**Hand-over after the visit**

The customer supplies leg components to orthopaedic workshops, which build them into finished prostheses. They want a passive multi-axis prosthetic foot under their own label, for people who walk outdoors on kerbs, slopes and loose stones. One version must serve left and right. They expect to take 600 a year.

**Movement**
- At heel strike the foot must tip at least 12° toe-down, softly.
- Rolling forward it must be firm: no more than 5° toe-up at full load.
- It needs at least 4° of side tilt and 2° of twist each way, and must return by itself without play or clicks.
- The forefoot should spring back at push-off, and its two sides should follow uneven ground.

**Loads**
- Wearer up to 100 kg.
- 1,350 N on the foot and 140 N m toe-up at the ankle, for two million cycles.
- ISO 10328, level P5, with 4,480 N as the ultimate load.

**What it must fit**
- Above: the standard pyramid receiver, with a 35.2 mm rim and four M8 set screws at 15 N m. It needs a four-sided male pyramid, 16.5 mm across the top and 11.3 mm high, with faces leaning 12°, on a dome of 25 mm radius.
- Around it: a foot shell with a cavity 225 mm long and 75 mm wide.
- At most 95 mm high to the top of the pyramid, and 500 g without the shell.

**Use and service**
- Rain, sweat and road grit, from -10 to 40 °C, with one check a year.
- Workshops must match the heel's softness to wearers of 60 to 100 kg with hex keys, without losing the leg's alignment.

**Money**
- They aim at €350 a foot from our door, and will pay €15,000 once for tooling.

The designer's answer:

### What one step does to the ankle

I make the foot 202 mm long, with the ankle axis 54 mm ahead of the heel's end. The load cases follow:

- **Heel strike:** 1,350 N × 54 mm = 73 N m toe-down at most.
- **Push-off:** 140 N m ÷ 1,350 N puts the load 104 mm ahead of the axis.
- **A stone under one toe:** 1,350 N × 17 mm = 23 N m of side tilt.
- **Ultimate:** 4,480 N × 104 mm = 466 N m.

The ankle must be soft one way and almost five times stiffer the other. That decides the layout.

### Three motions within 95 mm of height

| Choice | Option | At the brief's limits | Result |
|---|---|---|---|
| Ankle | One elastomer block | 12° at 73 N m is 6.1 N m per degree, so 140 N m tips it 23° toe-up | Too soft in front |
| | Two crossed pins | A second 25 mm eye makes 83 mm into 108 mm | Too tall |
| | Spherical bearing on one pin, separate bumpers | All motions share one centre | Taken |
| Forefoot | Spring steel | Equal stiffness turns an 81 g plate into about 300 g, and the foot into 680 g | Too heavy |
| | Carbon laminate | 81 g | Taken |
| Top | Housing and pyramid in one titanium piece | A large titanium billet, mostly cut to chips | Loses on the €350 |
| | Aluminium housing, titanium insert | Titanium only where set screws bite | Taken |

### Soft behind, hard in front

The rear bumper stands 27.5 mm behind the pin. At 15° toe-down its seats close from 40.5 to 33 mm. A column 43 mm long when free is then 23% shorter; whether TPU of 90 Shore A takes that two million times is to be tested. The heel load puts 73 N m ÷ 30 mm = 2.4 kN on it. It fills its pockets as it swells, so it is also the cushioned stop.

At rest it is squeezed 2.5 mm and holds the nose against the front bumper. At 4° toe-up it is still 0.6 mm short of its free length, but a set of 0.6 mm would free it. Past 0.6° toe-down the nose also leaves the front bumper, and lands on it again. If the rear bumper clicks in the test, it must be longer; if the nose does, the front bumper needs a soft raised lip for it to land on.

The front bumper is a low ring of 95 Shore A. Its centre is 29 mm ahead of the pin, so push-off loads it with 140 ÷ 0.029 = 4.8 kN, or about 11 MPa. I expect 15% of its 14.8 mm height, just under 4°.

### A bearing that carries, bushings that centre

The pin takes the front bumper's force less the wearer's load: about 3.5 kN. A GE12C bearing is rated 11.4 kN in motion, and its PTFE lining needs no grease.

A TPU bushing on each side of it brings tilt and twist back. At 5° the washer's rim squeezes the 4.9 mm flange by about a quarter. I estimate 35 N m for the pair, against the 23 N m needed. In proportion, 23 N m gives only 3.3° of tilt, so softer bushings may be needed.

The width adds up from the middle: a 10 mm ball, two 7.5 mm spacers and two 8.5 mm cheeks make 42 mm.

The pin ends 0.3 mm short of its end screw's head. So 10 N m on the M8 clamps cheeks, spacers and ball with 10 ÷ (0.2 × 0.008) = 6.2 kN, to keep the reversing load from working the pin in its bores. At the pin's threaded section bending gives 21.4 N m ÷ 136 mm³ = 158 MPa, and clamping adds 100 MPa. Hardened 420 stainless yields above 1,000 MPa, and the ultimate load gives 158 × 11.6 ÷ 3.5 + 100 = 624 MPa. Fatigue at the thread's notch has to be worked out.

### Holding the pyramid

Four set screws at 9.4 kN each, on faces leaning 12°, pull the pyramid up with 7.5 to 8 kN. A flange under the dome takes this pull, and the epoxy round the collar only fills and seals. With the wearer's load, the receiver tips over its rim only at (7.5 + 1.35) kN × 17.6 mm = 156 N m, above the 140 N m. The rim's far edge starts to lift at about half of that, and the neck then takes more of the bending.

### Getting push-off out of the plate

The plate is 8 mm thick at the toes' root and under 2 mm at the tips. A 2 mm slit parts the toes and ends in the front screw hole, where the plate is clamped. At 66 mm ahead of the pin, bending is 1,350 N × 38 mm over 273 mm³, or 188 MPa. Thinner edges and softer 45° plies raise that to an estimated 250 MPa, against 1,100.

The housing bears on the plate up to 34 mm ahead of the pin and ends in a flat 400 mm radius, so the bending plate rolls onto it. The load pries with 1,350 N × 70 mm = 94.5 N m. Even if the front M6 takes it all, that is 4.2 kN against 8.3 kN of preload. At 4,480 N it is 13.8 kN: the joint opens, but a countersunk M6 of class 10.9 holds 16.7 kN.

### Pieces, materials and processes

At 600 a year, casting or forging tools for two housings would eat the tooling money, so the metal is cut from stock. Moulds are kept for the elastomers and the plate.

| Piece | Material | Process | What it asks of the shape |
|---|---|---|---|
| Housings | Aluminium 7075-T6 | Milled, anodised | Pockets and bores open to a cutter |
| Pyramid | Titanium Ti-6Al-4V | Turned, then milled | Round body, flats last |
| Pivot pin | Stainless 420 | Turned, hardened, ground | Run-out under the head |
| End screw | Stainless 303 | Turned | Broached socket |
| Thrust washers | Stainless 316 | Turned | Last face cut to length |
| Load spreader | Stainless 304 | Milled | One curved face |
| Shims | Phenolic laminate | Cut flat, formed warm | Single curve |
| Screw sleeves | POM | Turned | Plain tube |
| Bumpers, bushings | TPU | Injection moulded | Cored middle, pull along one axis |
| Foot plate | Carbon-epoxy | Bought, autoclaved | Symmetrical lay-up |

The bearing, two M6×22 and one M3×4 are also bought. The shim under the housing keeps carbon and aluminium apart in the wet, but alone it would be bypassed by the plate screws, and their threads in the housing could corrode until the plate comes loose. So a second shim, also 0.5 mm thick, lies between plate and spreader, and a sleeve in each of the plate's holes keeps 0.9 mm between screw and carbon. The foot is passive, so it has no motor, cable or hose.

### Assembly, and tuning the heel

Press the bearing into the lower housing. Lay shim and plate against it from below, press the two sleeves into the plate, bolt on the second shim and the spreader, and tighten again after a first test load, because the laminate beds in. Add bushings, washers and bumpers. Bond the pyramid into the upper housing, clamp that down until the bores line up, and fit pin, lock screw and end screw.

To tune the heel, the workshop takes out both screws and the pin. The upper housing stays in its receiver, so the alignment is kept. The rear bumper lifts out by hand, and lighter wearers get 85 or 75 Shore A. Closing the ankle again takes a clamp, because the two bumpers push up with about 370 N each. A long screw, put down through the upper housing and the rear bumper's bore into a thread in the lower housing, must replace the clamp: a hex key draws the housings together with it, and it comes out once the pin is in. Room for screw and key beside the receiver has to be worked out.

### Check against the brief

| Target | Verdict |
|---|---|
| 12° toe-down | Room for 15°, with 4.3 mm left at the tail; softness to be tested |
| At most 5° toe-up | To be tested; just under 4° expected |
| 4° tilt, 2° twist | Room for 5° and 3°; tilt under load and return force to be tested |
| No play or clicks | To be tested; bumpers preloaded, pivot clamped |
| Springy, separate toes | To be tested; about 8 mm at the tips under 600 N expected |
| 1,350 N and 140 N m, two million cycles | To be tested |
| 4,480 N ultimate | Missed by estimate, as the plate's shear peaks pass its strength; the plate and the pyramid's neck are the main risks, to be tested once the plate's root is thicker |
| Receiver | Met: 16.5 mm across, 11.3 mm high, faces at 12°, dome of 25 mm radius out past the 35.2 mm rim |
| Shell, 225 × 75 mm | Met: 202 × 67 mm |
| 95 mm high | Met: 83 mm on heel and forefoot, 93 mm with the shank upright; the thicker root may raise the ankle by 2 mm at most |
| 500 g | Not shown: 460 g is an estimate, and the thicker root adds to it; to be weighed |
| Left and right | Met: plate and travel are symmetrical |
| Wet, grit, -10 to 40 °C | To be tested; TPU stiffens in the cold, and the pivot has no seal, so whether one check a year is enough is open too |
| Tuning with hex keys | Missed in part: the alignment is kept, but closing the ankle also needs a clamp; softness for 60 kg to be tested |
| €350, €15,000 tooling | Not costed; milled housings, a small titanium insert and a catalogue bearing serve it, but pieces and moulds must be quoted |

The weak spots come from my own trade-offs and stay open:

- **Shear between the plies.** At the ultimate load I estimate 69 MPa, with local peaks of 90, against a strength of 70 to 80. A thicker root would cost spring, but a split plate means a fall: it needs at least 8 mm × 90 ÷ 70 = 10.3 mm. A taper ahead of it that saves the spring, its lay-up, and room for 2.3 mm more between housing and spreader have to be worked out. Neither this root nor the screw that closes the ankle is in the model that follows, and its release waits for both.
- **The pyramid's neck.** If the receiver works loose, 140 N m on its 12.6 mm square neck gives 416 MPa, and titanium of grade 2 would yield at about 275. At 466 N m the receiver tips even when tight, and the neck alone would see 1,385 MPa. Receivers do work loose, so the pyramid is of Ti-6Al-4V, which yields at about 830 MPa but is dearer to buy and mill. How much the rim takes off the neck has to be worked out, and a stronger alloy used if it would still yield; the type test still has to prove the neck.
- **The nose gap.** With toe-up and tilt both at their ends, only 0.3 mm remains between the housings. Tolerances could close that with a knock, so the lower housing's deck must be cut deeper from the lug to the nose, by what their sum gives.

design.py (build123d, millimetres) builds the pieces and their assembly, and ends with product, the parts list, where each made piece names the folder of its shop programs. Its other words: bodies: what moves as one, the first standing still; joins: how the copies of a body hold; joints: a tree, each at 0 in the pose drawn; holds_by: the pair that keeps a setting, or hand, or load; stops: copies that meet at the end of a range; springs: their two ends; order: each copy with the way it comes from, and how far; show: about six seconds of the product at work; flexes: a piece that bends as the hinge; bends: pressed aside as the other moves; carries: the load of its use; yearly: how many are made in a year; spec: the ratings, loads, sizes and flows of such a product; turn: leaves its place by turning; drives: what moves each axis.

FILE: design.py
"""Multi-axis prosthetic foot: a rocking ankle with elastomer bumpers on a split-toe spring plate."""
import math
from functools import cache

from build123d import *


# The large pieces are built about the ankle pivot: x to the toe, y along the pin, z up the shank.

# Ankle travel, degrees
TOE_DOWN, TOE_UP, ROLL, TWIST = 15, 4, 5, 3
TOE_FLEX, HEEL_FLEX = 11.5, 2  # the toes' tips rise 8 under 600 N and 22 under 1700 N; the heel gives 15 together with the rear bumper
LEAD_IN, SEAT_LEAD = 0.5, 0.3

# Foot plate
ARCH_Z, ARCH_R = -20, 60  # crown of the top face, under the pivot
ARCH_FRONT, ARCH_REAR = 15, 20  # degrees of the crown that lie ahead of and behind the pivot
LAND_L, HEEL_LAND_L = 23, 6  # straight ahead of and behind the crown; the plate rolls onto the housing there
ROOT_T, ROOT_L, SOLE_R, SOLE_REAR = 8, 18, 65, 16  # thickness and length of the toes' root; the sole's flatter arch thins the plate toward the heel
HEEL_X, TOE_X = -54, 147.5
FOREFOOT = [(50, -31.1, 6.6), (66, -35.2, 5.1), (98, -42.6, 3.7), (121, -46.1, 2.5), (137, -47, 1.9), (154, -46.4, 1.7)]  # x, top, thickness in the middle
HEEL = [(-33, -27.9, 4.9), (-45, -30.4, 3.5), (-59, -30.6, 2.9)]
EDGE_T = [(-40, 4.4), (-30, 4.3), (-20, 5.2), (-10, 5.5), (0, 5.5), (10, 5.6), (20, 5.7), (30, 5.5), (40, 5.1), (50, 4.7), (60, 4.4), (70, 4.1), (80, 3.8), (90, 3.5),
          (100, 3.3), (110, 3.4)]  # x, thickness at the edge
SOLE_BEVEL = 22  # degrees at which the sole thins to that edge
PLATE_EDGE = [(-51.5, 10), (-44.5, 18), (-32, 22.8), (-12, 24.2), (10, 24.5), (30, 26.2), (46, 29.4), (67, 32.8), (87, 33.6), (110, 31),
              (131, 23.4), (140, 17), (145, 10)]  # x, half width
SLIT_W = 2  # it ends in the front screw hole, where the plate is clamped
TOE_ROOT_X, HEEL_ROOT_X = 40, -28

# Plate joint
PLATE_SCREW_SPAN, PLATE_SCREW_D, PLATE_SCREW_PITCH, PLATE_SCREW_L = 22.5, 6, 1, 22
PLATE_SCREW_X = PLATE_SCREW_SPAN / 2
PLATE_SCREW_HEAD, PLATE_HOLE_D, PLATE_CORE_D = 13.44, 6.6, 5  # ISO 10642 M6
SHIM_T, SHIM_INSET, SHIM_CORNER_R = 0.5, 2.2, 5  # it runs out under the rockers and the housing's rounded edge, so that its own edge never bears
SPREADER_L, SPREADER_W, SPREADER_R, SPREADER_BEVEL = 41, 36, 12, 4  # as wide as the housing's seat
SPREADER_Z = -34.5  # its flat face
TAP_LEAD = 3  # pitches that a tap goes past its screw's tip
PLATE_TAP_Z = SPREADER_Z + PLATE_SCREW_L + TAP_LEAD * PLATE_SCREW_PITCH
PLATE_DRILL_Z = PLATE_TAP_Z + 1.5
SCREW_SLEEVE_D, SCREW_SLEEVE_GRIP, SCREW_SLEEVE_BORE, SCREW_SLEEVE_L = 8, 0.05, 6.2, 5  # they sit in the plate's holes and keep the screws off the carbon
SCREW_SLEEVE_Z = -27.3  # lower end; both sleeves stay inside the plate's thickness

# Outline of both housings
HALF_W, FLAT_X = 21, 8
NOSE_X, NOSE_R = 45, 15.5
TAIL_X, TAIL_R = -40.5, 13

# Lower housing
DECK_Z, LIP_Z, LIP_END_X = -8.5, -7.5, 32
SCALLOP_R, LIP_FRONT_R, LIP_REAR_R = 15, 5, 2
FLAT_SEAT_L = 12  # straight ahead of the crown
ROCKER_FRONT_R, ROCKER_REAR_R, ROCKER_TURN = 400, 200, 1  # flat rockers, on which the bending plate rolls toward its load
CURL_R, NOSE_RISE, TAIL_RISE, KEEL_EDGE_R = 10, 15, 2, 2.5
LUG_R, LUG_HALF, LUG_ROOT_R = 14.5, 9, 2.7

# Upper housing
CHIN_Z, LEDGE_Z, TAIL_Z = -4.4, 0.4, 6.5
LOBE_R, LOBE_BLEND = 12.5, 3.2
DOME_R, DOME_TOP_Z, DOME_FLAT_R, DOME_EDGE_R = 25, 32.8, 11.1, 2  # sphere for the standard pyramid receiver
TRUNK = [(-4, 26.2, 43.5), (-1, 26.1, 39.8), (2, 25.9, 36.3), (5, 25.6, 33), (8, 25.1, 29.9), (11, 24.4, 27.1), (14, 23.3, 24.5), (17, 21.8, 22.1),
         (20, 20.4, 20.4), (23, 19.9, 19.9), (26, 19.8, 19.8), (29, 19.8, 19.8), (32, 19.8, 19.8), (35, 19.8, 19.8)]  # z, skirt radius, tip of the nose
INSTEP_R, INSTEP_BLEND, LEDGE_BLEND = 19, 4, 3.2
SEAM_Z, SEAM_X, SEAM_R = 18.1, -0.3, 21.3  # a fine step across the top of the nose, which runs out toward the cheeks
BOSS = [(3.5, 14.3, 43, 43), (7, 14, 43, 43), (9.8, 13.4, 42, 43), (11.5, 12.7, 38, 46), (12.6, 11.9, 30, 56), (13.8, 11.1, 22, 75), (15.8, 10.5, 16, 90),
        (18.5, 10.1, 14, 100), (20.8, 9.7, 14, 100), (21.9, 9.3, 14, 100), (22.6, 8.7, 14, 100), (23, 7.8, 14, 100)]  # z, radius of its end, flare and radius of its flanks
BOSS_BLEND = 4
FORK_HALF, FORK_X, FORK_Z, FORK_R = 12.5, 16, 19.5, 4.2  # room for the lug and the pyramid's flange
FORK_LEAD, FORK_LEAD_ANGLE = 0.6, 30  # lead-in inside each lobe
CUP_MOUTH_D, CUP_D, CUP_Z, CUP_R = 21, 16.2, 20, 2  # upper seat of the rear bumper; it flares, so that the bumper can swell and lean

# Pyramid: standard four-sided male adapter
PYRAMID_TOP, PYRAMID_H, PYRAMID_LEAN, PYRAMID_ROOT_R = 16.5, 11.3, 12, 2
PYRAMID_D, PYRAMID_EDGE_R, PYRAMID_WAIST_D, PYRAMID_WAIST_H, PYRAMID_WAIST_R = 19, 2, 17.6, 6.5, 1.5
COLLAR_SEAT_D, COLLAR_PLAY = 21.5, 0.06  # it slides in from below and leaves the dome free of hoop stress; epoxy fills the play and seals the rim
COLLAR_D, COLLAR_L = COLLAR_SEAT_D - COLLAR_PLAY, DOME_TOP_Z - FORK_Z
FLANGE_D, FLANGE_T, FLANGE_PLAY = 30, 3.5, 0.08  # it takes the receiver's pull of 7.5 kN; its two flats lie between the cheeks, square the faces and take the twist
FLANGE_AF = 2 * FORK_HALF - FLANGE_PLAY
HOLLOW_D, HOLLOW_L = 12, 10

# Pivot
HEAD_D, HEAD_T, HEAD_SINK, HEAD_BEVEL, HEAD_SEAT_D = 15.5, 3, 0.8, 0.5, 15.7
HEAD_Y = HALF_W - HEAD_SINK - HEAD_T
KEY_AF, KEY_DEPTH, KEY_PILOT_D, KEY_PILOT_DEPTH = 5, 3, 5.1, 3.6
PIN_BORE, PIN_PLAY = 12, 0.01  # H7 on g6
PIN_SHORT = 0.3  # it ends short of the end screw's head, which clamps cheeks, thrust washers and the bearing's ball into one with 6 kN
PIN_NECK_D, PIN_NECK_W = 11.5, 0.8  # run-out for the grinding wheel
PIN_D, PIN_L = PIN_BORE - PIN_PLAY, 2 * HEAD_Y - PIN_SHORT
END_D, END_PITCH, END_CORE_D, END_L, END_PLAIN = 8, 1.25, 6.8, 12, 2.5
PIN_MOUTH_D, PIN_MOUTH_L = 8.2, END_PLAIN + 1  # clears the end screw's plain part
PIN_TAP_DEPTH = END_L + TAP_LEAD * END_PITCH
PIN_DRILL_DEPTH = PIN_TAP_DEPTH + 2 * END_PITCH
LOCK_Z, LOCK_D, LOCK_L, LOCK_HEAD_D, LOCK_HEAD_T, LOCK_SEAT_D = 10, 3, 4, 5.5, 3, 5.8  # ISO 4762 M3; its head keys the pin's head, and its tip stays inside the cheek
LOCK_SINK = 0.5
LOCK_Y = HALF_W - LOCK_SINK - LOCK_HEAD_T

# Ankle bearing: ISO 12240-1 GE12C, rated 11.4 kN in motion and 28.5 at rest; push-off puts 3.5 kN on it
BEARING_D, BEARING_W, BALL_D, BALL_W, BALL_PLAY = 22, 7, 18, 10, 0.02
BEARING_GRIP, SHOULDER_D, SHOULDER_W = 0.02, 19.5, 1

# Bushings and thrust washers
BUSH_D, BUSH_GRIP, BUSH_FLANGE_D, BUSH_PRELOAD = 23, 0.2, 25.7, 0.1
BUSH_CUP_D, BUSH_CUP_H = 26, 2.5  # the thick flange swells against this cup in the lug, and stiffens into the stop for roll and twist
WASHER_D, WASHER_T, WASHER_FACE_D, WASHER_BORE, SLEEVE_D, SLEEVE_GRIP = 26, 1.2, 23, 12.05, 15.5, 0.1
BUSH_SEAT_Y, BUSH_CUP_Y, WASHER_Y = BEARING_W / 2 + SHOULDER_W, LUG_HALF - BUSH_CUP_H, FORK_HALF - WASHER_T
BUSH_L, BUSH_FLANGE_T, SLEEVE_L = BUSH_CUP_Y - BUSH_SEAT_Y, WASHER_Y + BUSH_PRELOAD - BUSH_CUP_Y, WASHER_Y - BALL_W / 2

# Bumpers
BUMPER_PRELOAD, PAD_PRELOAD = 2.5, 0.2  # about 370 N each; the rear one still presses at full toe-up, and takes up set and tolerance
BUMPER_X, BUMPER_D = -27.5, 20.5
BUMPER_FOOT_D, BUMPER_NECK_D, BUMPER_TOP_D, BUMPER_BORE = 18, 17.8, 14.4, 5.4
BUMPER_FOOT_H, BUMPER_BELLY_H, BUMPER_BELLY_L, BUMPER_NECK_H = 5, 13, 7, 28
WELL_D, WELL_Z, WELL_FLARE = 22, -20.5, 0.8  # the rear bumper's pocket
PAD_WALL = 3.5
PAD_REAR_X, PAD_HALF, PAD_R, PAD_RING, PAD_CORE_R = 19, 15, 4.5, 7.8, 1.5
PAD_ROOM, POCKET_Z = 1, -19  # the front bumper's pocket is wider by this room to swell
SEAT_H, SEAT_PLAY, PAD_GRIP = 1.5, 0.1, 0.1  # a low seat in each pocket's floor centres its bumper, which lifts out by hand
DRAFT = 0.5


def sin(a):
    return math.sin(math.radians(a))


def cos(a):
    return math.cos(math.radians(a))


def tan(a):
    return math.tan(math.radians(a))


NEAR_SIDE = Plane.XZ  # its normal points to -y


def on_arch(angle, above=0.0):
    """A point (x, z) on the plate's crown, or a little above or below it."""
    return (ARCH_R + above) * sin(angle), ARCH_Z - ARCH_R + (ARCH_R + above) * cos(angle)


def on_land(above=0.0, along=LAND_L):
    """A point (x, z) on the straight land ahead of the crown; its end, unless a shorter way along it is given."""
    x, z = on_arch(ARCH_FRONT, above)
    return x + along * cos(ARCH_FRONT), z - along * sin(ARCH_FRONT)


def on_heel_land(above=0.0):
    """The point (x, z) where the straight land behind the crown ends."""
    x, z = on_arch(-ARCH_REAR, above)
    return x - HEEL_LAND_L * cos(ARCH_REAR), z - HEEL_LAND_L * sin(ARCH_REAR)


def on_sole(angle, above=0.0):
    """A point (x, z) on the sole's arch, or a little above it."""
    x, z = on_arch(ARCH_FRONT, -ROOT_T - SOLE_R)
    return x + (SOLE_R + above) * sin(angle), z + (SOLE_R + above) * cos(angle)


def height_at(curve, x):
    """The highest point at which a curve in the XY plane passes x."""
    return max(point.Y for edge in curve.edges() for point in edge.find_intersection_points(Axis((x, 0, 0), (0, 1, 0))))


def turned(*profile):
    """A solid of revolution about z through the points (radius, z)."""
    with BuildPart() as solid:
        with BuildSketch(Plane.XZ) as section:
            with BuildLine():
                Polyline(*profile, close=True)
            make_face()
        revolve(section.sketch, Axis.Z)
    return solid.part


def drill_point(d):
    return d / 2 / tan(70)


# ---------------------------------------------------------------- foot plate

def plate_seat(above=0.0):
    """The part of the plate's top face that lies under the housing, from the side: the crown between its two lands."""
    with BuildLine() as seat:
        crown = ThreePointArc(*[on_arch(a, above) for a in (-ARCH_REAR, 0, ARCH_FRONT)])
        Line(on_heel_land(above), crown @ 0)
        Line(crown @ 1, on_land(above))
    return seat.line


def sole_seat(above=0.0):
    """The part of the sole that the spreader's shim bears on, from the side: its arch and the toes' root."""
    with BuildLine() as seat:
        arch = ThreePointArc(*[on_sole(a, above) for a in (-SOLE_REAR, 0, ARCH_FRONT)])
        Line(arch @ 1, on_land(above - ROOT_T, ROOT_L))
    return seat.line


def plate_face(under):
    """The plate's top face or sole from the side: heel, seat and forefoot."""
    rear, fall, front = (on_sole(-SOLE_REAR), SOLE_REAR, on_land(-ROOT_T, ROOT_L)) if under else (on_heel_land(), ARCH_REAR, on_land())
    with BuildLine() as face:
        Spline(rear, *[(x, z - t * under) for x, z, t in HEEL], tangents=[(-cos(fall), -sin(fall)), (-1, 0.08)], tangent_scalars=[1, 1])
        add(sole_seat() if under else plate_seat())
        Spline(front, *[(x, z - t * under) for x, z, t in FOREFOOT], tangents=[(cos(ARCH_FRONT), -sin(ARCH_FRONT)), (1, 0.06)], tangent_scalars=[1, 1])
    return face.line


def plate_section():
    with BuildSketch() as section:
        with BuildLine():
            add([plate_face(0), plate_face(1)])
            for x, z, t in (HEEL[-1], FOREFOOT[-1]):
                Line((x, z), (x, z - t))
        make_face()
    return section.sketch


def plate_outline():
    with BuildSketch() as outline:
        with BuildLine():
            Spline((HEEL_X, 0), *PLATE_EDGE, (TOE_X, 0), tangents=[(0, 1), (0, -1)], tangent_scalars=[1, 1])
            mirror(about=Plane.XZ)
        make_face()
    return outline.sketch


def sole_bevel():
    """The wedge that is missing under the far edge, where the inner plies are narrower than the plate."""
    top, outline, inside, outside = plate_face(0), plate_outline(), 10, 2
    with BuildPart() as wedge:
        for x, t in EDGE_T:
            y, z = height_at(outline, x), height_at(top, x) - t
            low = z - inside * tan(SOLE_BEVEL)
            with BuildSketch(Plane.YZ.offset(x)):
                Polygon((y - inside, low), (y + outside, low), (y + outside, z + outside * tan(SOLE_BEVEL)), align=None)
        loft()
    return wedge.part


@cache
def laminate():
    """Carbon and epoxy prepreg, autoclave cured, routed and sealed; about 80 GPa and 1100 MPa lengthwise.

    53 plies of 0.15 at the toes' root, laid symmetrically: a twill on each face, 39 lengthwise and 12 at 45 degrees. Inner plies end in steps toward heel, toes and edges.
    Push-off puts 250 MPa on it lengthwise and 27 MPa between the plies. The ultimate 4480 N of ISO 10328 P5 on the ball of the foot give 830 MPa, and use up the strength between the plies.
    """
    with BuildPart() as plate:
        with BuildSketch(NEAR_SIDE):
            add(plate_section())
        extrude(amount=40, both=True)
        with BuildSketch():
            add(plate_outline())
            with Locations((PLATE_SCREW_X, 0)):
                Rectangle(TOE_X, SLIT_W, align=(Align.MIN, Align.CENTER), mode=Mode.SUBTRACT)
            with GridLocations(PLATE_SCREW_SPAN, 0, 2, 1):
                Circle(SCREW_SLEEVE_D / 2, mode=Mode.SUBTRACT)
        extrude(amount=-60, mode=Mode.INTERSECT)
        bevel = sole_bevel()
        add([bevel, bevel.mirror(Plane.XZ)], mode=Mode.SUBTRACT)
    return plate.part


# The plate is one laminate without a seam. As a bought unit that moves, it is drawn as its clamped arch and the three leaves that bend

def plate_between(x0, x1, y0=-40, y1=40):
    with BuildPart() as stretch:
        add(laminate())
        with Locations((x0, y0, 0)):
            Box(x1 - x0, y1 - y0, 60, align=(Align.MIN, Align.MIN, Align.MAX), mode=Mode.INTERSECT)
    return stretch.part


def make_foot_plate():
    return plate_between(HEEL_ROOT_X, TOE_ROOT_X)


def make_near_toe():
    return plate_between(TOE_ROOT_X, TOE_X + 1, y1=0)


def make_far_toe():
    return plate_between(TOE_ROOT_X, TOE_X + 1, y0=0)


def make_heel():
    return plate_between(HEEL_X - 1, HEEL_ROOT_X)


def shim_outline():
    rear, front = on_heel_land(SHIM_T)[0] + SHIM_CORNER_R, on_land(SHIM_T)[0] - SHIM_CORNER_R
    with BuildSketch() as outline:
        add(housing_outline())
        offset(amount=-SHIM_INSET - SHIM_CORNER_R)
        with Locations((rear, 0)):
            Rectangle(front - rear, 2 * HALF_W, align=(Align.MIN, Align.CENTER), mode=Mode.INTERSECT)
        offset(amount=SHIM_CORNER_R)
    return outline.sketch


def make_shim():
    with BuildPart() as shim:
        with BuildSketch(NEAR_SIDE):
            with BuildLine():
                add([plate_seat(), plate_seat(SHIM_T)])
                Line(on_heel_land(), on_heel_land(SHIM_T))
                Line(on_land(), on_land(SHIM_T))
            make_face()
        extrude(amount=HALF_W, both=True)
        with BuildSketch():
            add(shim_outline())
            with GridLocations(PLATE_SCREW_SPAN, 0, 2, 1):
                Circle(PLATE_HOLE_D / 2, mode=Mode.SUBTRACT)
        extrude(amount=-40, mode=Mode.INTERSECT)
    return shim.part


def make_sole_shim():
    """It lies between plate and spreader, and has the spreader's outline."""
    with BuildPart() as shim:
        with BuildSketch(NEAR_SIDE):
            with BuildLine():
                add([sole_seat(), sole_seat(-SHIM_T)])
                Line(on_sole(-SOLE_REAR), on_sole(-SOLE_REAR, -SHIM_T))
                Line(on_land(-ROOT_T, ROOT_L), on_land(-SHIM_T - ROOT_T, ROOT_L))
            make_face()
        extrude(amount=HALF_W, both=True)
        with BuildSketch():
            RectangleRounded(SPREADER_L, SPREADER_W, SPREADER_R)
            with GridLocations(PLATE_SCREW_SPAN, 0, 2, 1):
                Circle(PLATE_HOLE_D / 2, mode=Mode.SUBTRACT)
        extrude(amount=-40, mode=Mode.INTERSECT)
    return shim.part


def make_screw_sleeve():
    r, bore = (SCREW_SLEEVE_D + SCREW_SLEEVE_GRIP) / 2, SCREW_SLEEVE_BORE / 2
    return turned((bore, 0), (r, 0), (r, SCREW_SLEEVE_L - SEAT_LEAD), (r - SEAT_LEAD, SCREW_SLEEVE_L), (bore, SCREW_SLEEVE_L))


def make_spreader():
    sink, half = (PLATE_SCREW_HEAD - PLATE_HOLE_D) / 2, SPREADER_W / 2 - SPREADER_BEVEL
    with BuildPart() as spreader:
        with BuildSketch(Plane.XY.offset(SPREADER_Z)):
            RectangleRounded(SPREADER_L, SPREADER_W, SPREADER_R)
        extrude(amount=10)
        # Its back follows the sole, a shim's thickness below it
        with BuildSketch(NEAR_SIDE):
            with BuildLine():
                add(sole_seat(-SHIM_T))
                rear, front = on_sole(-SOLE_REAR, -SHIM_T), on_land(-SHIM_T - ROOT_T, ROOT_L)
                Polyline(rear, (rear[0], SPREADER_Z - 5), (front[0], SPREADER_Z - 5), front)
            make_face()
        extrude(amount=SPREADER_W, both=True, mode=Mode.INTERSECT)
        # Both sides are bevelled, to clear the foot shell
        with BuildSketch(Plane.YZ):
            Polygon((-half, SPREADER_Z), (half, SPREADER_Z), (half + 10, SPREADER_Z + 10), (-half - 10, SPREADER_Z + 10), align=None)
        extrude(amount=SPREADER_L, both=True, mode=Mode.INTERSECT)
        with Locations((-PLATE_SCREW_X, 0, SPREADER_Z), (PLATE_SCREW_X, 0, SPREADER_Z)):
            add(turned((0, 0), (PLATE_SCREW_HEAD / 2, 0), (PLATE_HOLE_D / 2, sink), (PLATE_HOLE_D / 2, 10), (0, 10)), mode=Mode.SUBTRACT)
    return spreader.part


# ---------------------------------------------------------------- housings

def housing_outline():
    """Flat cheeks that run through long arcs into a round nose and a round tail."""
    with BuildSketch() as outline:
        with BuildLine():
            Line((-FLAT_X, HALF_W), (FLAT_X, HALF_W))
            for way, tip, r in ((1, NOSE_X, NOSE_R), (-1, -TAIL_X, TAIL_R)):
                angle = 2 * math.degrees(math.atan2(HALF_W - r, tip - r - FLAT_X))
                joint = (way * (tip - r + r * sin(angle)), r * cos(angle))
                TangentArc((way * FLAT_X, HALF_W), joint, tangent=(way, 0))
                TangentArc((way * tip, 0), joint, tangent=(0, 1))
            mirror(about=Plane.XZ)
        make_face()
    return outline.sketch


def pad_outline(grow=0.0, corner=None):
    """The front bumper from above: it follows the nose and is cut off square behind."""
    r = NOSE_R - PAD_WALL
    centre, reach = NOSE_X - NOSE_R, NOSE_X - NOSE_R - PAD_REAR_X
    angle = math.degrees(math.atan2(PAD_HALF, -reach) - math.acos(r / math.hypot(PAD_HALF, reach)))
    x, y = centre + (r + grow) * cos(angle), (r + grow) * sin(angle)
    rear = PAD_REAR_X - grow
    half = y + (x - rear) / tan(angle)
    with BuildSketch() as outline:
        with BuildLine():
            Polyline((x, y), (rear, half), (rear, -half), (x, -y))
            ThreePointArc((x, -y), (centre + r + grow, 0), (x, y))
        make_face()
        fillet(outline.vertices().group_by(Axis.X)[0], corner or PAD_R + grow)
    return outline.sketch


def seat_line():
    """The lower housing's underside from the side: the plate's crown and land, and at each end a flat rocker that runs into a curl."""
    with BuildLine() as line:
        crown = ThreePointArc(*[on_arch(a, SHIM_T) for a in (-ARCH_REAR, 0, ARCH_FRONT)])
        land = Line(crown @ 1, on_land(SHIM_T, FLAT_SEAT_L))
        for start, heading, r, turn, tip in ((land @ 1, land % 1, ROCKER_FRONT_R, ARCH_FRONT + NOSE_RISE, NOSE_X), (crown @ 0, -(crown % 0), ROCKER_REAR_R, ARCH_REAR + TAIL_RISE, TAIL_X)):
            way = math.copysign(1, tip)
            rocker = JernArc(start, heading, r, way * ROCKER_TURN)
            curl = JernArc(rocker @ 1, rocker % 1, CURL_R, way * (turn - ROCKER_TURN))
            PolarLine(curl @ 1, abs(tip - (curl @ 1).X) + 5, direction=curl % 1)
    return line.line


def deck_section(scalloped):
    """The lower housing from the side, through a scallop or through the lug."""
    with BuildSketch() as section:
        with BuildLine():
            add(seat_line())
            rear, *_, front = [(v.X, v.Y) for v in seat_line().vertices().sort_by(Axis.X)]
            r, lip_x = SCALLOP_R if scalloped else LUG_R, math.sqrt(SCALLOP_R**2 - LIP_Z**2)
            if scalloped:
                a, b = (-math.sqrt(r**2 - DECK_Z**2), DECK_Z), (lip_x, LIP_Z)
                ThreePointArc(a, (0, -r), b)
            else:
                a, b = (-r, DECK_Z), (r, LIP_Z + (DECK_Z - LIP_Z) * (r - lip_x) / (LIP_END_X - lip_x))
                Line(a, (-r, 0))
                ThreePointArc((-r, 0), (0, r), (r, 0))
                Line((r, 0), b)
            Polyline(rear, (rear[0], DECK_Z), a)
            Polyline(front, (front[0], DECK_Z), (LIP_END_X, DECK_Z), b)
        make_face()
        for corner, lip in ((a, LIP_REAR_R), (b, LIP_FRONT_R)):
            fillet(section.vertices().sort_by_distance((*corner, 0))[0], lip if scalloped else LUG_ROOT_R)
    return section.sketch


@cache
def lower_skin():
    with BuildPart() as skin:
        with BuildSketch(NEAR_SIDE):
            add(deck_section(scalloped=True))
        extrude(amount=HALF_W + 1, both=True)
        with BuildSketch(NEAR_SIDE):
            add(deck_section(scalloped=False))
        extrude(amount=LUG_HALF, both=True)
        with BuildSketch():
            add(housing_outline())
        extrude(amount=40, both=True, mode=Mode.INTERSECT)
        low = skin.edges().filter_by(lambda edge: edge.bounding_box().max.Z < ARCH_Z + 1)
        fillet(low.filter_by(Axis.Y, reverse=True), KEEL_EDGE_R)
    return skin.part


@cache
def make_lower_housing():
    with BuildPart() as housing:
        add(lower_skin())
        # Lug: the bearing goes in from the near side against a shoulder, and a bushing lies in a cup on each side of it
        bush, cup, seat, shoulder, y = BUSH_D / 2, BUSH_CUP_D / 2, (BEARING_D - BEARING_GRIP) / 2, SHOULDER_D / 2, BUSH_SEAT_Y
        with Locations(NEAR_SIDE, -NEAR_SIDE):
            add(turned((0, y), (bush, y), (bush, BUSH_CUP_Y - SEAT_LEAD), (bush + SEAT_LEAD, BUSH_CUP_Y), (cup, BUSH_CUP_Y), (cup, LUG_HALF - LEAD_IN), (cup + LEAD_IN, LUG_HALF),
                       (0, LUG_HALF)), mode=Mode.SUBTRACT)
        with Locations(NEAR_SIDE):
            add(turned((0, -y), (shoulder, -y), (shoulder, -BEARING_W / 2), (seat, -BEARING_W / 2), (seat, y - SEAT_LEAD), (seat + SEAT_LEAD, y), (0, y)), mode=Mode.SUBTRACT)
        # Rear bumper's pocket and seat
        r, seat, step = WELL_D / 2, BUMPER_FOOT_D / 2 + SEAT_PLAY, WELL_Z + SEAT_H
        with Locations((BUMPER_X, 0)):
            add(turned((0, WELL_Z), (seat, WELL_Z), (seat, step - SEAT_LEAD), (seat + SEAT_LEAD, step), (r, step), (r, DECK_Z - LEAD_IN),
                       (r + WELL_FLARE, DECK_Z - LEAD_IN + WELL_FLARE), (r + WELL_FLARE, 0), (0, 0)), mode=Mode.SUBTRACT)
        # Front bumper's pocket, whose rounded floor leads into the seat
        with BuildSketch(Plane.XY.offset(POCKET_Z + SEAT_H)):
            add(pad_outline(PAD_ROOM))
        pocket = extrude(amount=DECK_Z - LEAD_IN - POCKET_Z - SEAT_H, mode=Mode.PRIVATE)
        add(pocket.fillet(PAD_ROOM, pocket.edges().group_by(Axis.Z)[0]), mode=Mode.SUBTRACT)
        with BuildSketch(Plane.XY.offset(DECK_Z - LEAD_IN)):
            add(pad_outline(PAD_ROOM))
        extrude(amount=LIP_Z - DECK_Z + 2 * LEAD_IN, taper=-45, mode=Mode.SUBTRACT)
        with BuildSketch(Plane.XY.offset(POCKET_Z)):
            add(pad_outline(-PAD_GRIP))
        extrude(amount=SEAT_H, mode=Mode.SUBTRACT)
        # Tapped holes for the plate screws
        r, core = PLATE_SCREW_D / 2, PLATE_CORE_D / 2
        with GridLocations(PLATE_SCREW_SPAN, 0, 2, 1):
            add(turned((0, SPREADER_Z), (r, SPREADER_Z), (r, PLATE_TAP_Z), (core, PLATE_TAP_Z), (core, PLATE_DRILL_Z), (0, PLATE_DRILL_Z + drill_point(2 * core))), mode=Mode.SUBTRACT)
    return housing.part


def trunk_section(z, skirt, tip):
    """The round skirt under the dome, blended into the instep that slides forward out of it."""
    centre, blend = min(tip - INSTEP_R, INSTEP_R - 0.5), min(tip - skirt, INSTEP_BLEND)
    points = []
    for a in range(-180, 180, 10):
        instep = centre * cos(a) + math.sqrt((tip - centre) ** 2 - (centre * sin(a)) ** 2)
        reach = max(skirt, instep) + (max(blend - abs(skirt - instep), 0) ** 2 / (4 * blend) if blend else 0)
        points.append(Vector(reach * cos(a), reach * sin(a), z))
    return Face(Wire([Edge.make_spline(points, periodic=True, parameters=list(range(len(points) + 1)))]))


def skirt_radius(z):
    (z0, r0, _), (z1, r1, _) = next(pair for pair in zip(TRUNK, TRUNK[1:]) if pair[1][0] >= z)
    return r0 + (r1 - r0) * (z - z0) / (z1 - z0)


def boss_section(z, r, flare, flank):
    """The rear boss: a round end, two flaring flanks and the blends that run out in the skirt."""
    out = Vector(-sin(flare), cos(flare))
    start = Vector(BUMPER_X, 0) + out * r
    hub, sunk = start - out * flank, skirt_radius(z) - 0.25
    a, b, c = sunk + BOSS_BLEND, hub.length, flank + BOSS_BLEND
    blend = hub.normalized().rotate(Axis.Z, -math.degrees(math.acos((a * a + b * b - c * c) / (2 * a * b)))) * a
    joint, end = hub + (blend - hub) * flank / c, blend * sunk / a
    with BuildSketch(Plane.XY.offset(z)) as section:
        with BuildLine():
            side = TangentArc(start, joint, tangent=(cos(flare), sin(flare)))
            TangentArc(joint, end, tangent=side % 1)
            mirror(about=Plane.XZ)
            ThreePointArc(start, (BUMPER_X - r, 0), (start.X, -start.Y))
            Polyline(end, (0, 0), (end.X, -end.Y))
        make_face()
    return section.sketch.face()


@cache
def trunk():
    """Dome, skirt and nose."""
    centre = DOME_TOP_Z - math.sqrt(DOME_R**2 - DOME_FLAT_R**2)
    with BuildPart() as body:
        loft([trunk_section(*row) for row in TRUNK])
        rim = 21
        with BuildSketch(Plane.XZ):
            with BuildLine():
                low = (rim, centre + math.sqrt(DOME_R**2 - rim**2))
                edge = RadiusArc(low, (DOME_FLAT_R, DOME_TOP_Z), -DOME_R)
                Polyline(edge @ 1, (0, DOME_TOP_Z), (0, -20), (60, -20), (60, low[1]), low)
            make_face()
        revolve(axis=Axis.Z, mode=Mode.INTERSECT)
        dome = body.faces().filter_by(GeomType.SPHERE)[0]
        fillet([e for e in dome.edges() if e.bounding_box().max.Z < centre + 17], DOME_EDGE_R)
    return body.part


@cache
def boss():
    with BuildPart() as body:
        loft([boss_section(*row) for row in BOSS])
    return body.part


def cheek_section():
    """All that is cut from under the upper housing, from the side: chin, lobe and tail."""
    chin = (math.sqrt(LOBE_R**2 - CHIN_Z**2), CHIN_Z)
    with BuildSketch() as section:
        with BuildLine():
            ThreePointArc((-LOBE_R, 0), (0, -LOBE_R), chin)
            Polyline(chin, (50, CHIN_Z), (50, -30), (-50, -30), (-50, TAIL_Z), (-LOBE_R, TAIL_Z), (-LOBE_R, 0))
        make_face()
        fillet([section.vertices().sort_by_distance((*corner, 0))[0] for corner in (chin, (-LOBE_R, TAIL_Z))], LOBE_BLEND)
    return section.sketch


@cache
def upper_skin():
    with BuildPart() as skin:
        with BuildSketch(Plane.XY.offset(LEDGE_Z)):
            Rectangle(100, 70)
        extrude(amount=-14)
        add(trunk())
        ledge = skin.faces().sort_by_distance((48, 33, LEDGE_Z + 1))[0]
        fillet(ledge.inner_wires()[0].edges(), LEDGE_BLEND)
        add(boss())
        with BuildSketch():
            add(housing_outline())
        extrude(amount=40, both=True, mode=Mode.INTERSECT)
        with BuildSketch(NEAR_SIDE):
            add(cheek_section())
        extrude(amount=HALF_W + 1, both=True, mode=Mode.SUBTRACT)
    return skin.part


@cache
def make_upper_housing():
    with BuildPart() as housing:
        add(upper_skin())
        # Seam across the nose
        with BuildSketch(Plane.XY.offset(SEAM_Z)):
            Rectangle(NOSE_X, 3 * HALF_W, align=(Align.MIN, Align.CENTER))
            with Locations((SEAM_X, 0)):
                Circle(SEAM_R, mode=Mode.SUBTRACT)
        extrude(amount=2, mode=Mode.SUBTRACT)
        # Fork and its lead-in
        with BuildSketch(Plane.XY.offset(FORK_Z)):
            RectangleRounded(2 * FORK_X, 2 * FORK_HALF, FORK_R)
        extrude(amount=-FORK_Z - LOBE_R - 1, mode=Mode.SUBTRACT)
        with BuildSketch(Plane.YZ):
            with Locations((0, -LOBE_R)):
                Trapezoid(2 * (FORK_HALF + FORK_LEAD), FORK_LEAD / tan(FORK_LEAD_ANGLE), 90 - FORK_LEAD_ANGLE, align=(Align.CENTER, Align.MIN))
        extrude(amount=LOBE_R, both=True, mode=Mode.SUBTRACT)
        # Cup for the rear bumper
        with BuildSketch(Plane.XZ) as cup:
            with BuildLine():
                corner, r = (BUMPER_X - CUP_D / 2, CUP_Z), CUP_MOUTH_D / 2
                Polyline((BUMPER_X, TAIL_Z), (BUMPER_X - r - LEAD_IN, TAIL_Z), (BUMPER_X - r, TAIL_Z + LEAD_IN), corner, (BUMPER_X, CUP_Z), close=True)
            make_face()
            fillet(cup.vertices().sort_by_distance((*corner, 0))[0], CUP_R)
        revolve(axis=Axis((BUMPER_X, 0, 0), (0, 0, 1)), mode=Mode.SUBTRACT)
        # Pyramid's bore
        r = COLLAR_SEAT_D / 2
        add(turned((0, FORK_Z), (r + LEAD_IN, FORK_Z), (r, FORK_Z + LEAD_IN), (r, DOME_TOP_Z), (0, DOME_TOP_Z)), mode=Mode.SUBTRACT)
        # Pivot bore and the seats of both heads
        r = PIN_BORE / 2
        with Locations(NEAR_SIDE, -NEAR_SIDE):
            add(turned((0, 0), (r, 0), (r, HEAD_Y - LEAD_IN), (r + LEAD_IN, HEAD_Y), (HEAD_SEAT_D / 2, HEAD_Y), (HEAD_SEAT_D / 2, HALF_W), (0, HALF_W)), mode=Mode.SUBTRACT)
        # Lock screw, in the near cheek
        with Locations(Pos(0, 0, LOCK_Z) * Location(NEAR_SIDE)):
            add(turned((0, 0), (LOCK_D / 2, 0), (LOCK_D / 2, LOCK_Y), (LOCK_SEAT_D / 2, LOCK_Y), (LOCK_SEAT_D / 2, HALF_W), (0, HALF_W)), mode=Mode.SUBTRACT)
    return housing.part


# ---------------------------------------------------------------- pyramid and pivot

def pyramid_half(z):
    """Half the distance between two faces, z above the collar."""
    return PYRAMID_TOP / 2 - (PYRAMID_H - z) * tan(PYRAMID_LEAN)


@cache
def make_pyramid():
    """Its origin is the middle of the collar's top face."""
    r, flange, hollow, end = COLLAR_D / 2, FLANGE_D / 2, HOLLOW_D / 2, -COLLAR_L - FLANGE_T
    with BuildPart() as pyramid:
        with BuildSketch(Plane.XZ) as profile:
            with BuildLine():
                Polyline((0, end + HOLLOW_L + drill_point(HOLLOW_D)), (hollow, end + HOLLOW_L), (hollow, end), (flange - LEAD_IN, end), (flange, end + LEAD_IN), (flange, -COLLAR_L),
                         (r, -COLLAR_L), (r, -SEAT_LEAD), (r - SEAT_LEAD * tan(30), 0),
                         (PYRAMID_WAIST_D / 2, 0), (PYRAMID_D / 2, PYRAMID_WAIST_H), (PYRAMID_D / 2, PYRAMID_H), (0, PYRAMID_H), close=True)
            make_face()
            fillet(profile.vertices().sort_by_distance((PYRAMID_D / 2, PYRAMID_H, 0))[0], PYRAMID_EDGE_R)
            fillet(profile.vertices().sort_by_distance((PYRAMID_WAIST_D / 2, 0, 0))[0], PYRAMID_WAIST_R)
        revolve(axis=Axis.Z)
        # Four leaning faces with a fillet at the root
        with BuildSketch(Plane.XZ) as flat:
            with BuildLine():
                Polyline((pyramid_half(0), 0), (15, 0), (15, PYRAMID_H + 1), (pyramid_half(PYRAMID_H + 1), PYRAMID_H + 1), close=True)
            make_face()
            fillet(flat.vertices().sort_by_distance((0, 0, 0))[0], PYRAMID_ROOT_R)
        cutter = extrude(amount=15, both=True, mode=Mode.PRIVATE)
        with PolarLocations(0, 4):
            add(cutter, mode=Mode.SUBTRACT)
        # Two flats on the flange
        Box(2 * FLANGE_D, FLANGE_AF, -2 * end + 2, mode=Mode.INTERSECT)
    return pyramid.part


def head_profile():
    """The sunk head of pivot pin and end screw, from the axis to its underside at z = 0."""
    r, pilot = HEAD_D / 2, KEY_PILOT_D / 2
    floor = HEAD_T - KEY_PILOT_DEPTH
    return [(0, floor - drill_point(KEY_PILOT_D)), (pilot, floor), (pilot, HEAD_T - LEAD_IN), (pilot + LEAD_IN, HEAD_T), (r - HEAD_BEVEL, HEAD_T), (r, HEAD_T - HEAD_BEVEL * tan(30)), (r, 0)]


def hex_socket():
    with BuildPart() as socket:
        with BuildSketch(Plane.XY.offset(HEAD_T)):
            RegularPolygon(KEY_AF / 2, 6, major_radius=False)
        extrude(amount=-KEY_DEPTH)
    return socket.part


@cache
def make_pivot_pin():
    r, core, thread, mouth = PIN_D / 2, END_CORE_D / 2, END_D / 2, PIN_MOUTH_D / 2
    with BuildPart() as pin:
        add(turned(*head_profile(), (PIN_NECK_D / 2, 0), (PIN_NECK_D / 2, -PIN_NECK_W), (r, -PIN_NECK_W), (r, LEAD_IN - PIN_L), (r - LEAD_IN * tan(30), -PIN_L),
                   (mouth + LEAD_IN, -PIN_L), (mouth, LEAD_IN - PIN_L), (mouth, PIN_MOUTH_L - PIN_L), (thread, PIN_MOUTH_L - PIN_L), (thread, PIN_TAP_DEPTH - PIN_L),
                   (core, PIN_TAP_DEPTH - PIN_L), (core, PIN_DRILL_DEPTH - PIN_L), (0, PIN_DRILL_DEPTH - PIN_L + drill_point(2 * core))))
        add(hex_socket(), mode=Mode.SUBTRACT)
        # Notch for the lock screw's head
        with BuildSketch():
            with Locations((0, LOCK_Z)):
                Circle(LOCK_SEAT_D / 2)
        extrude(amount=HEAD_T, mode=Mode.SUBTRACT)
    return pin.part


def make_end_screw():
    r = END_D / 2
    with BuildPart() as screw:
        add(turned(*head_profile(), (r, 0), (r, 1 - END_L), (r - 1, -END_L), (0, -END_L)))
        add(hex_socket(), mode=Mode.SUBTRACT)
    return screw.part


# ---------------------------------------------------------------- elastomers and thrust washers

def make_bushing():
    """Polyurethane, 95 Shore A, at its free height; its flange bears on the cup's floor at z = 0.

    The pair carries no weight: it brings roll and twist back and is their cushioned stop. 5 degrees squeeze the flange by a quarter and take 35 N m; the housings meet at 7, past 50 N m.
    """
    r, flange, bore = (BUSH_D + BUSH_GRIP) / 2, BUSH_FLANGE_D / 2, (SLEEVE_D - SLEEVE_GRIP) / 2
    with BuildPart() as bushing:
        add(turned((bore, -BUSH_L), (r - LEAD_IN, -BUSH_L), (r, LEAD_IN - BUSH_L), (r, 0), (flange, 0), (flange, BUSH_FLANGE_T),
                   (bore + LEAD_IN, BUSH_FLANGE_T), (bore, BUSH_FLANGE_T - LEAD_IN)))
    return bushing.part


def make_thrust_washer():
    """It lies on the bushing at z = 0 and turns on it, greased. Its sleeve is the spacer between cheek and ball: the pair is faced to fill the fork within 0.02."""
    r, sleeve, bore = WASHER_D / 2, SLEEVE_D / 2, WASHER_BORE / 2
    with BuildPart() as washer:
        add(turned((bore + SEAT_LEAD, -SLEEVE_L), (sleeve - SEAT_LEAD, -SLEEVE_L), (sleeve, SEAT_LEAD - SLEEVE_L), (sleeve, 0), (r, 0), (r, WASHER_T - LEAD_IN),
                   (WASHER_FACE_D / 2, WASHER_T), (bore + LEAD_IN, WASHER_T), (bore, WASHER_T - LEAD_IN), (bore, SEAT_LEAD - SLEEVE_L)))
    return washer.part


BUMPER_H = CUP_Z + BUMPER_PRELOAD - WELL_Z
PAD_H = CHIN_Z + PAD_PRELOAD - POCKET_Z


def make_rear_bumper():
    """Polyurethane, 90 Shore A, at its free height. The rated 1350 N on the heel shorten it by 23%; there it meets its pockets' walls and stiffens into a cushioned stop."""
    bends = [(BUMPER_FOOT_D / 2, BUMPER_FOOT_H), (BUMPER_D / 2, BUMPER_BELLY_H), (BUMPER_D / 2, BUMPER_BELLY_H + BUMPER_BELLY_L), (BUMPER_NECK_D / 2, BUMPER_NECK_H)]
    with BuildPart() as bumper:
        with BuildSketch(Plane.XZ) as profile:
            with BuildLine():
                Polyline((BUMPER_BORE / 2, 0), (BUMPER_FOOT_D / 2 - LEAD_IN, 0), (BUMPER_FOOT_D / 2, LEAD_IN), *bends, (BUMPER_TOP_D / 2, BUMPER_H),
                         (BUMPER_BORE / 2 - BUMPER_H * tan(DRAFT), BUMPER_H), close=True)
            make_face()
            fillet([profile.vertices().sort_by_distance((*p, 0))[0] for p in bends], 20)
            fillet(profile.vertices().sort_by_distance((BUMPER_TOP_D / 2, BUMPER_H, 0))[0], 1)
        revolve(axis=Axis.Z)
    return bumper.part


def pad_core():
    with BuildPart() as core:
        with BuildSketch():
            add(pad_outline(-PAD_RING, PAD_CORE_R))
        with BuildSketch(Plane.XY.offset(PAD_H)):
            add(pad_outline(-PAD_RING - PAD_H * tan(DRAFT), PAD_CORE_R))
        loft()
    return core.part


def make_front_bumper():
    """Polyurethane, 95 Shore A, at its free height: a ring that swells both ways. The rated 140 N m shorten it by 15%."""
    with BuildPart() as pad:
        with BuildSketch():
            add(pad_outline())
        extrude(amount=PAD_H, taper=DRAFT)
        fillet(pad.edges().group_by(Axis.Z)[-1], 0.5)
        chamfer(pad.edges().group_by(Axis.Z)[0], LEAD_IN)
        add(pad_core(), mode=Mode.SUBTRACT)
    return pad.part


# ---------------------------------------------------------------- standard parts

def make_plate_screw():
    """ISO 10642 M6x22."""
    r, head = PLATE_SCREW_D / 2, PLATE_SCREW_HEAD / 2
    with BuildPart() as screw:
        add(turned((0, 0), (head, 0), (r, r - head), (r, 0.6 - PLATE_SCREW_L), (r - 0.6, -PLATE_SCREW_L), (0, -PLATE_SCREW_L)))
        with BuildSketch():
            RegularPolygon(2, 6, major_radius=False)
        extrude(amount=-2.6, mode=Mode.SUBTRACT)
    return screw.part


def make_lock_screw():
    """ISO 4762 M3x4."""
    r, head = LOCK_D / 2, LOCK_HEAD_D / 2
    with BuildPart() as screw:
        add(turned((0, LOCK_HEAD_T), (head - 0.25, LOCK_HEAD_T), (head, LOCK_HEAD_T - 0.25), (head, 0), (r, 0), (r, 0.35 - LOCK_L), (r - 0.35, -LOCK_L), (0, -LOCK_L)))
        with BuildSketch(Plane.XY.offset(LOCK_HEAD_T)):
            RegularPolygon(1.25, 6, major_radius=False, rotation=15)
        extrude(amount=-1.65, mode=Mode.SUBTRACT)
    return screw.part


def make_outer_ring():
    """GE12C, with its PTFE lining."""
    with BuildPart() as ring:
        Cylinder(BEARING_D / 2, BEARING_W)
        chamfer(ring.edges().filter_by(GeomType.CIRCLE), SEAT_LEAD)
        Sphere((BALL_D + BALL_PLAY) / 2, mode=Mode.SUBTRACT)
    return ring.part


def make_inner_ring():
    """GE12C."""
    r, y = PIN_BORE / 2, BALL_W / 2
    with BuildPart() as ring:
        Sphere(BALL_D / 2)
        add(turned((r + SEAT_LEAD, -y), (BALL_D, -y), (BALL_D, y), (r + SEAT_LEAD, y), (r, y - SEAT_LEAD), (r, SEAT_LEAD - y)), mode=Mode.INTERSECT)
    return ring.part


# ---------------------------------------------------------------- assembly

def stance():
    """Out of its shell and shoe the foot stands on heel and forefoot, and the shank leans back."""
    sole = [edge @ (k / 200) for edge in plate_face(1).edges() for k in range(201)]
    heel, toe = [p for p in sole if HEEL_X < p.X < 0], [p for p in sole if 0 < p.X < TOE_X]
    lean = max(min(math.degrees(math.atan2(h.Y - t.Y, t.X - h.X)) for h in heel) for t in toe)
    return Pos(0, 0, -min(p.X * sin(lean) + p.Y * cos(lean) for p in heel + toe)) * Rot(0, -lean, 0)


ANKLE = stance()
NEAR, FAR = ANKLE * Rot(90, 0, 0), ANKLE * Rot(-90, 0, 0)


def at(x, y, z):
    return list((ANKLE * Pos(x, y, z)).position)

UP, DOWN = list(Vector(at(0, 0, 1)) - Vector(at(0, 0, 0))), list(Vector(at(0, 0, -1)) - Vector(at(0, 0, 0)))

if __name__ == "__main__":
    bushing, washer, plate_screw, screw_sleeve = make_bushing(), make_thrust_washer(), make_plate_screw(), make_screw_sleeve()
    assembly = Compound(children=[
        ANKLE * make_foot_plate(),  # Foot plate-1
        ANKLE * make_near_toe(),  # Near toe-1
        ANKLE * make_far_toe(),  # Far toe-1
        ANKLE * make_heel(),  # Heel-1
        ANKLE * make_shim(),  # Shim-1
        ANKLE * make_sole_shim(),  # Sole shim-1
        *[ANKLE * Pos(x, 0, SCREW_SLEEVE_Z) * screw_sleeve for x in (-PLATE_SCREW_X, PLATE_SCREW_X)],  # Screw sleeve
        ANKLE * make_spreader(),  # Load spreader-1
        *[ANKLE * Pos(x, 0, SPREADER_Z) * Rot(180, 0, 0) * plate_screw for x in (-PLATE_SCREW_X, PLATE_SCREW_X)],  # Plate screw
        ANKLE * make_lower_housing(),  # Lower housing-1
        NEAR * make_outer_ring(),  # Bearing outer ring-1
        NEAR * make_inner_ring(),  # Bearing inner ring-1
        *[side * Pos(0, 0, BUSH_CUP_Y) * bushing for side in (NEAR, FAR)],  # Ankle bushing
        *[side * Pos(0, 0, WASHER_Y) * washer for side in (NEAR, FAR)],  # Thrust washer
        ANKLE * Pos(0, 0, POCKET_Z) * make_front_bumper(),  # Front bumper-1
        ANKLE * Pos(BUMPER_X, 0, WELL_Z) * make_rear_bumper(),  # Rear bumper-1
        ANKLE * make_upper_housing(),  # Upper housing-1
        ANKLE * Pos(0, 0, DOME_TOP_Z) * make_pyramid(),  # Pyramid-1
        NEAR * Pos(0, 0, HEAD_Y) * make_pivot_pin(),  # Pivot pin-1
        FAR * Pos(0, 0, HEAD_Y) * make_end_screw(),  # End screw-1
        NEAR * Pos(0, LOCK_Z, LOCK_Y) * make_lock_screw(),  # Lock screw-1
    ])

ANODISED = "#222220 anodised"
BEARING = "spherical plain bearing GE12C, stainless, PTFE lined"
PLATE = {"bought": "split-toe foot plate, one autoclaved carbon-epoxy laminate, for 100 kg", "material": "carbon fibre epoxy laminate", "finish": "#2e2924 plastic"}

product = {
    "name": "Multi-axis prosthetic foot",
    "yearly": 600,
    "pieces": {
        "Foot plate": {**PLATE, "grams": 37}, "Near toe": {**PLATE, "grams": 19}, "Far toe": {**PLATE, "grams": 19}, "Heel": {**PLATE, "grams": 6},
        "Shim": {"folder": "shim", "material": "phenolic laminate", "finish": "black plastic"},
        "Sole shim": {"folder": "sole_shim", "material": "phenolic laminate", "finish": "black plastic"},
        "Screw sleeve": {"folder": "screw_sleeve", "material": "POM", "finish": "black plastic"},
        "Load spreader": {"folder": "load_spreader", "material": "stainless steel 304", "finish": "stainless steel"},
        "Plate screw": {"bought": f"ISO10642 M{PLATE_SCREW_D}x{PLATE_SCREW_L}", "finish": "zinc steel"},  # class 10.9
        "Lower housing": {"folder": "lower_housing", "material": "aluminium 7075-T6", "finish": ANODISED},
        "Bearing outer ring": {"bought": BEARING, "material": "stainless steel", "grams": 8, "finish": "stainless steel"},
        "Bearing inner ring": {"bought": BEARING, "material": "stainless steel", "grams": 9, "finish": "stainless steel"},
        "Ankle bushing": {"folder": "ankle_bushing", "material": "TPU", "shore_a": 95, "finish": "black rubber"},
        "Thrust washer": {"folder": "thrust_washer", "material": "stainless steel 316", "finish": "stainless steel"},
        "Front bumper": {"folder": "front_bumper", "material": "TPU", "shore_a": 95, "finish": "black rubber"},
        "Rear bumper": {"folder": "rear_bumper", "material": "TPU", "shore_a": 90, "finish": "black rubber"},  # for 100 kg; lighter wearers take 85 or 75
        "Upper housing": {"folder": "upper_housing", "material": "aluminium 7075-T6", "finish": ANODISED},
        "Pyramid": {"folder": "pyramid", "material": "titanium Ti-6Al-4V", "finish": "#b3a690 polished titanium"},
        "Pivot pin": {"folder": "pivot_pin", "material": "stainless steel 420", "finish": "stainless steel",
                      "threads": [{"male": False, "d": END_D, "pitch": END_PITCH, "from": [0, 0, PIN_MOUTH_L - PIN_L], "to": [0, 0, PIN_TAP_DEPTH - PIN_L]}]},
        # From cold-drawn bar, which yields at 400 MPa; tightening puts 240 on it
        "End screw": {"folder": "end_screw", "material": "stainless steel 303", "finish": "stainless steel",
                      "threads": [{"male": True, "d": END_D, "pitch": END_PITCH, "from": [0, 0, -END_PLAIN], "to": [0, 0, -END_L]}]},
        "Lock screw": {"bought": f"ISO4762 M{LOCK_D}x{LOCK_L}", "finish": "stainless steel"},
    },
    "bodies": {
        "foot": ["Foot plate-1", "Shim-1", "Sole shim-1", "Screw sleeve-1", "Screw sleeve-2", "Load spreader-1", "Plate screw-1", "Plate screw-2", "Lower housing-1", "Bearing outer ring-1", "Ankle bushing-1", "Ankle bushing-2",
                 "Front bumper-1", "Rear bumper-1"],
        "shank": ["Upper housing-1", "Pyramid-1", "Pivot pin-1", "End screw-1", "Lock screw-1", "Bearing inner ring-1", "Thrust washer-1", "Thrust washer-2"],
        "near toe": ["Near toe-1"], "far toe": ["Far toe-1"], "heel": ["Heel-1"],
    },
    "joins": [["Pyramid-1", "Upper housing-1", "glue"], ["Bearing outer ring-1", "Lower housing-1", "press"], ["Front bumper-1", "Lower housing-1", "press"],
              ["Ankle bushing-1", "Lower housing-1", "press"], ["Ankle bushing-2", "Lower housing-1", "press"],
              ["Screw sleeve-1", "Foot plate-1", "press"], ["Screw sleeve-2", "Foot plate-1", "press"]],
    # The spherical bearing rocks (turn) between the bumpers, and rolls (lean) and twists (tilt) against the bushings
    "joints": [{"name": "ankle", "type": "ball", "on": "foot", "moves": "shank", "at": at(0, 0, 0), "axis": [0, 1, 0],
                "range": {"turn": [-TOE_DOWN, TOE_UP], "lean": [-ROLL, ROLL], "tilt": [-TWIST, TWIST]}, "holds_by": ["Rear bumper-1", "Upper housing-1"]},
               {"name": "near toe", "type": "hinge", "on": "foot", "moves": "near toe", "flexes": "Near toe-1", "at": at(TOE_ROOT_X, -14, -32.5), "axis": [0, -1, 0], "range": [0, TOE_FLEX]},
               {"name": "far toe", "type": "hinge", "on": "foot", "moves": "far toe", "flexes": "Far toe-1", "at": at(TOE_ROOT_X, 14, -32.5), "axis": [0, -1, 0], "range": [0, TOE_FLEX]},
               {"name": "heel", "type": "hinge", "on": "foot", "moves": "heel", "flexes": "Heel-1", "at": at(HEEL_ROOT_X, 0, -29), "axis": [0, 1, 0], "range": [0, HEEL_FLEX]}],
    "stops": [{"joint": "ankle.turn", "at": -TOE_DOWN, "between": ["Upper housing-1", "Rear bumper-1"]},
              {"joint": "ankle.turn", "at": TOE_UP, "between": ["Upper housing-1", "Front bumper-1"]},
              *[{"joint": joint, "at": way * end, "between": [f"Thrust washer-{k}", f"Ankle bushing-{k}"]}
                for joint, end in (("ankle.lean", ROLL), ("ankle.tilt", TWIST)) for k, way in ((1, 1), (2, -1))]],
    # The foot is passive, with no motor, board, cable or supply: the wearer moves it, and bumpers and plate bring it back
    "drives": [],
    "springs": [{"copy": "Rear bumper-1", "from": ["foot", at(BUMPER_X, 0, WELL_Z)], "to": ["shank", at(BUMPER_X, 0, CUP_Z)]}],
    "bends": [["Front bumper-1", "Upper housing-1"]],
    "order": [
        {"put": ["Lower housing-1"]},
        {"put": ["Bearing outer ring-1", "Bearing inner ring-1"], "from": [0, -1, 0], "travel": 35},  # pressed by the outer ring, up to the shoulder
        {"put": ["Shim-1"], "from": DOWN, "travel": 20},
        {"put": ["Foot plate-1", "Near toe-1", "Far toe-1", "Heel-1"], "from": DOWN, "travel": 40},
        {"put": ["Screw sleeve-1", "Screw sleeve-2"], "from": DOWN, "travel": 40},
        {"put": ["Sole shim-1"], "from": DOWN, "travel": 40},
        {"put": ["Load spreader-1"], "from": DOWN, "travel": 40},
        {"put": ["Plate screw-1", "Plate screw-2"], "from": DOWN, "travel": 45},  # threadlocker, 10 N m, and again when the laminate has bedded in under a test load
        {"put": ["Ankle bushing-1"], "from": [0, -1, 0], "travel": 40},  # greased in the bore and on the face
        {"put": ["Ankle bushing-2"], "from": [0, 1, 0], "travel": 40},
        {"put": ["Thrust washer-1"], "from": [0, -1, 0], "travel": 30},  # up to the ball, whose bore they bring in line
        {"put": ["Thrust washer-2"], "from": [0, 1, 0], "travel": 30},
        {"put": ["Front bumper-1", "Rear bumper-1"], "from": UP, "travel": 40},  # dry
        {"group": "upper ankle", "steps": [
            {"put": ["Upper housing-1"]},
            {"put": ["Pyramid-1"], "from": DOWN, "travel": 60}]},  # wet with epoxy, flats between the cheeks; drawn home on its flange by a receiver, and wiped flush at the rim
        {"put": ["@upper ankle"], "from": UP, "travel": 45},  # clamped down on the bumpers until the bores line up
        {"put": ["Pivot pin-1"], "from": [0, -1, 0], "travel": 55},  # greased
        {"put": ["Lock screw-1"], "from": [0, -1, 0], "travel": 25},  # threadlocker, 1 N m
        {"put": ["End screw-1"], "from": [0, 1, 0], "travel": 35},  # threadlocker, 10 N m, with a second key in the pin
    ],
    "show": [
        {"move": {"ankle.turn": -TOE_DOWN, "heel": HEEL_FLEX}, "seconds": 1},
        {"move": {"ankle.turn": TOE_UP, "heel": 0}, "seconds": 1.2},
        {"move": {"near toe": TOE_FLEX, "far toe": TOE_FLEX}, "seconds": 0.7},
        {"move": {"ankle.turn": 0, "near toe": 0, "far toe": 0}, "seconds": 0.6},
        {"move": {"ankle.lean": ROLL}, "seconds": 0.7},
        {"move": {"ankle.lean": -ROLL}, "seconds": 0.9},
        {"move": {"ankle.lean": 0, "ankle.tilt": TWIST}, "seconds": 0.6},
        {"move": {"ankle.tilt": 0}, "seconds": 0.4},
    ],
    "carries": [{"on": ["Pyramid-1"], "newtons": 1000}],
    "spec": {"grams": 460, "size": [202, 67, 83],
             "loads": [{"on": "Pyramid-1", "newtons": 1350, "way": DOWN}, {"joint": "ankle.turn", "newton_metres": 140}]},
}
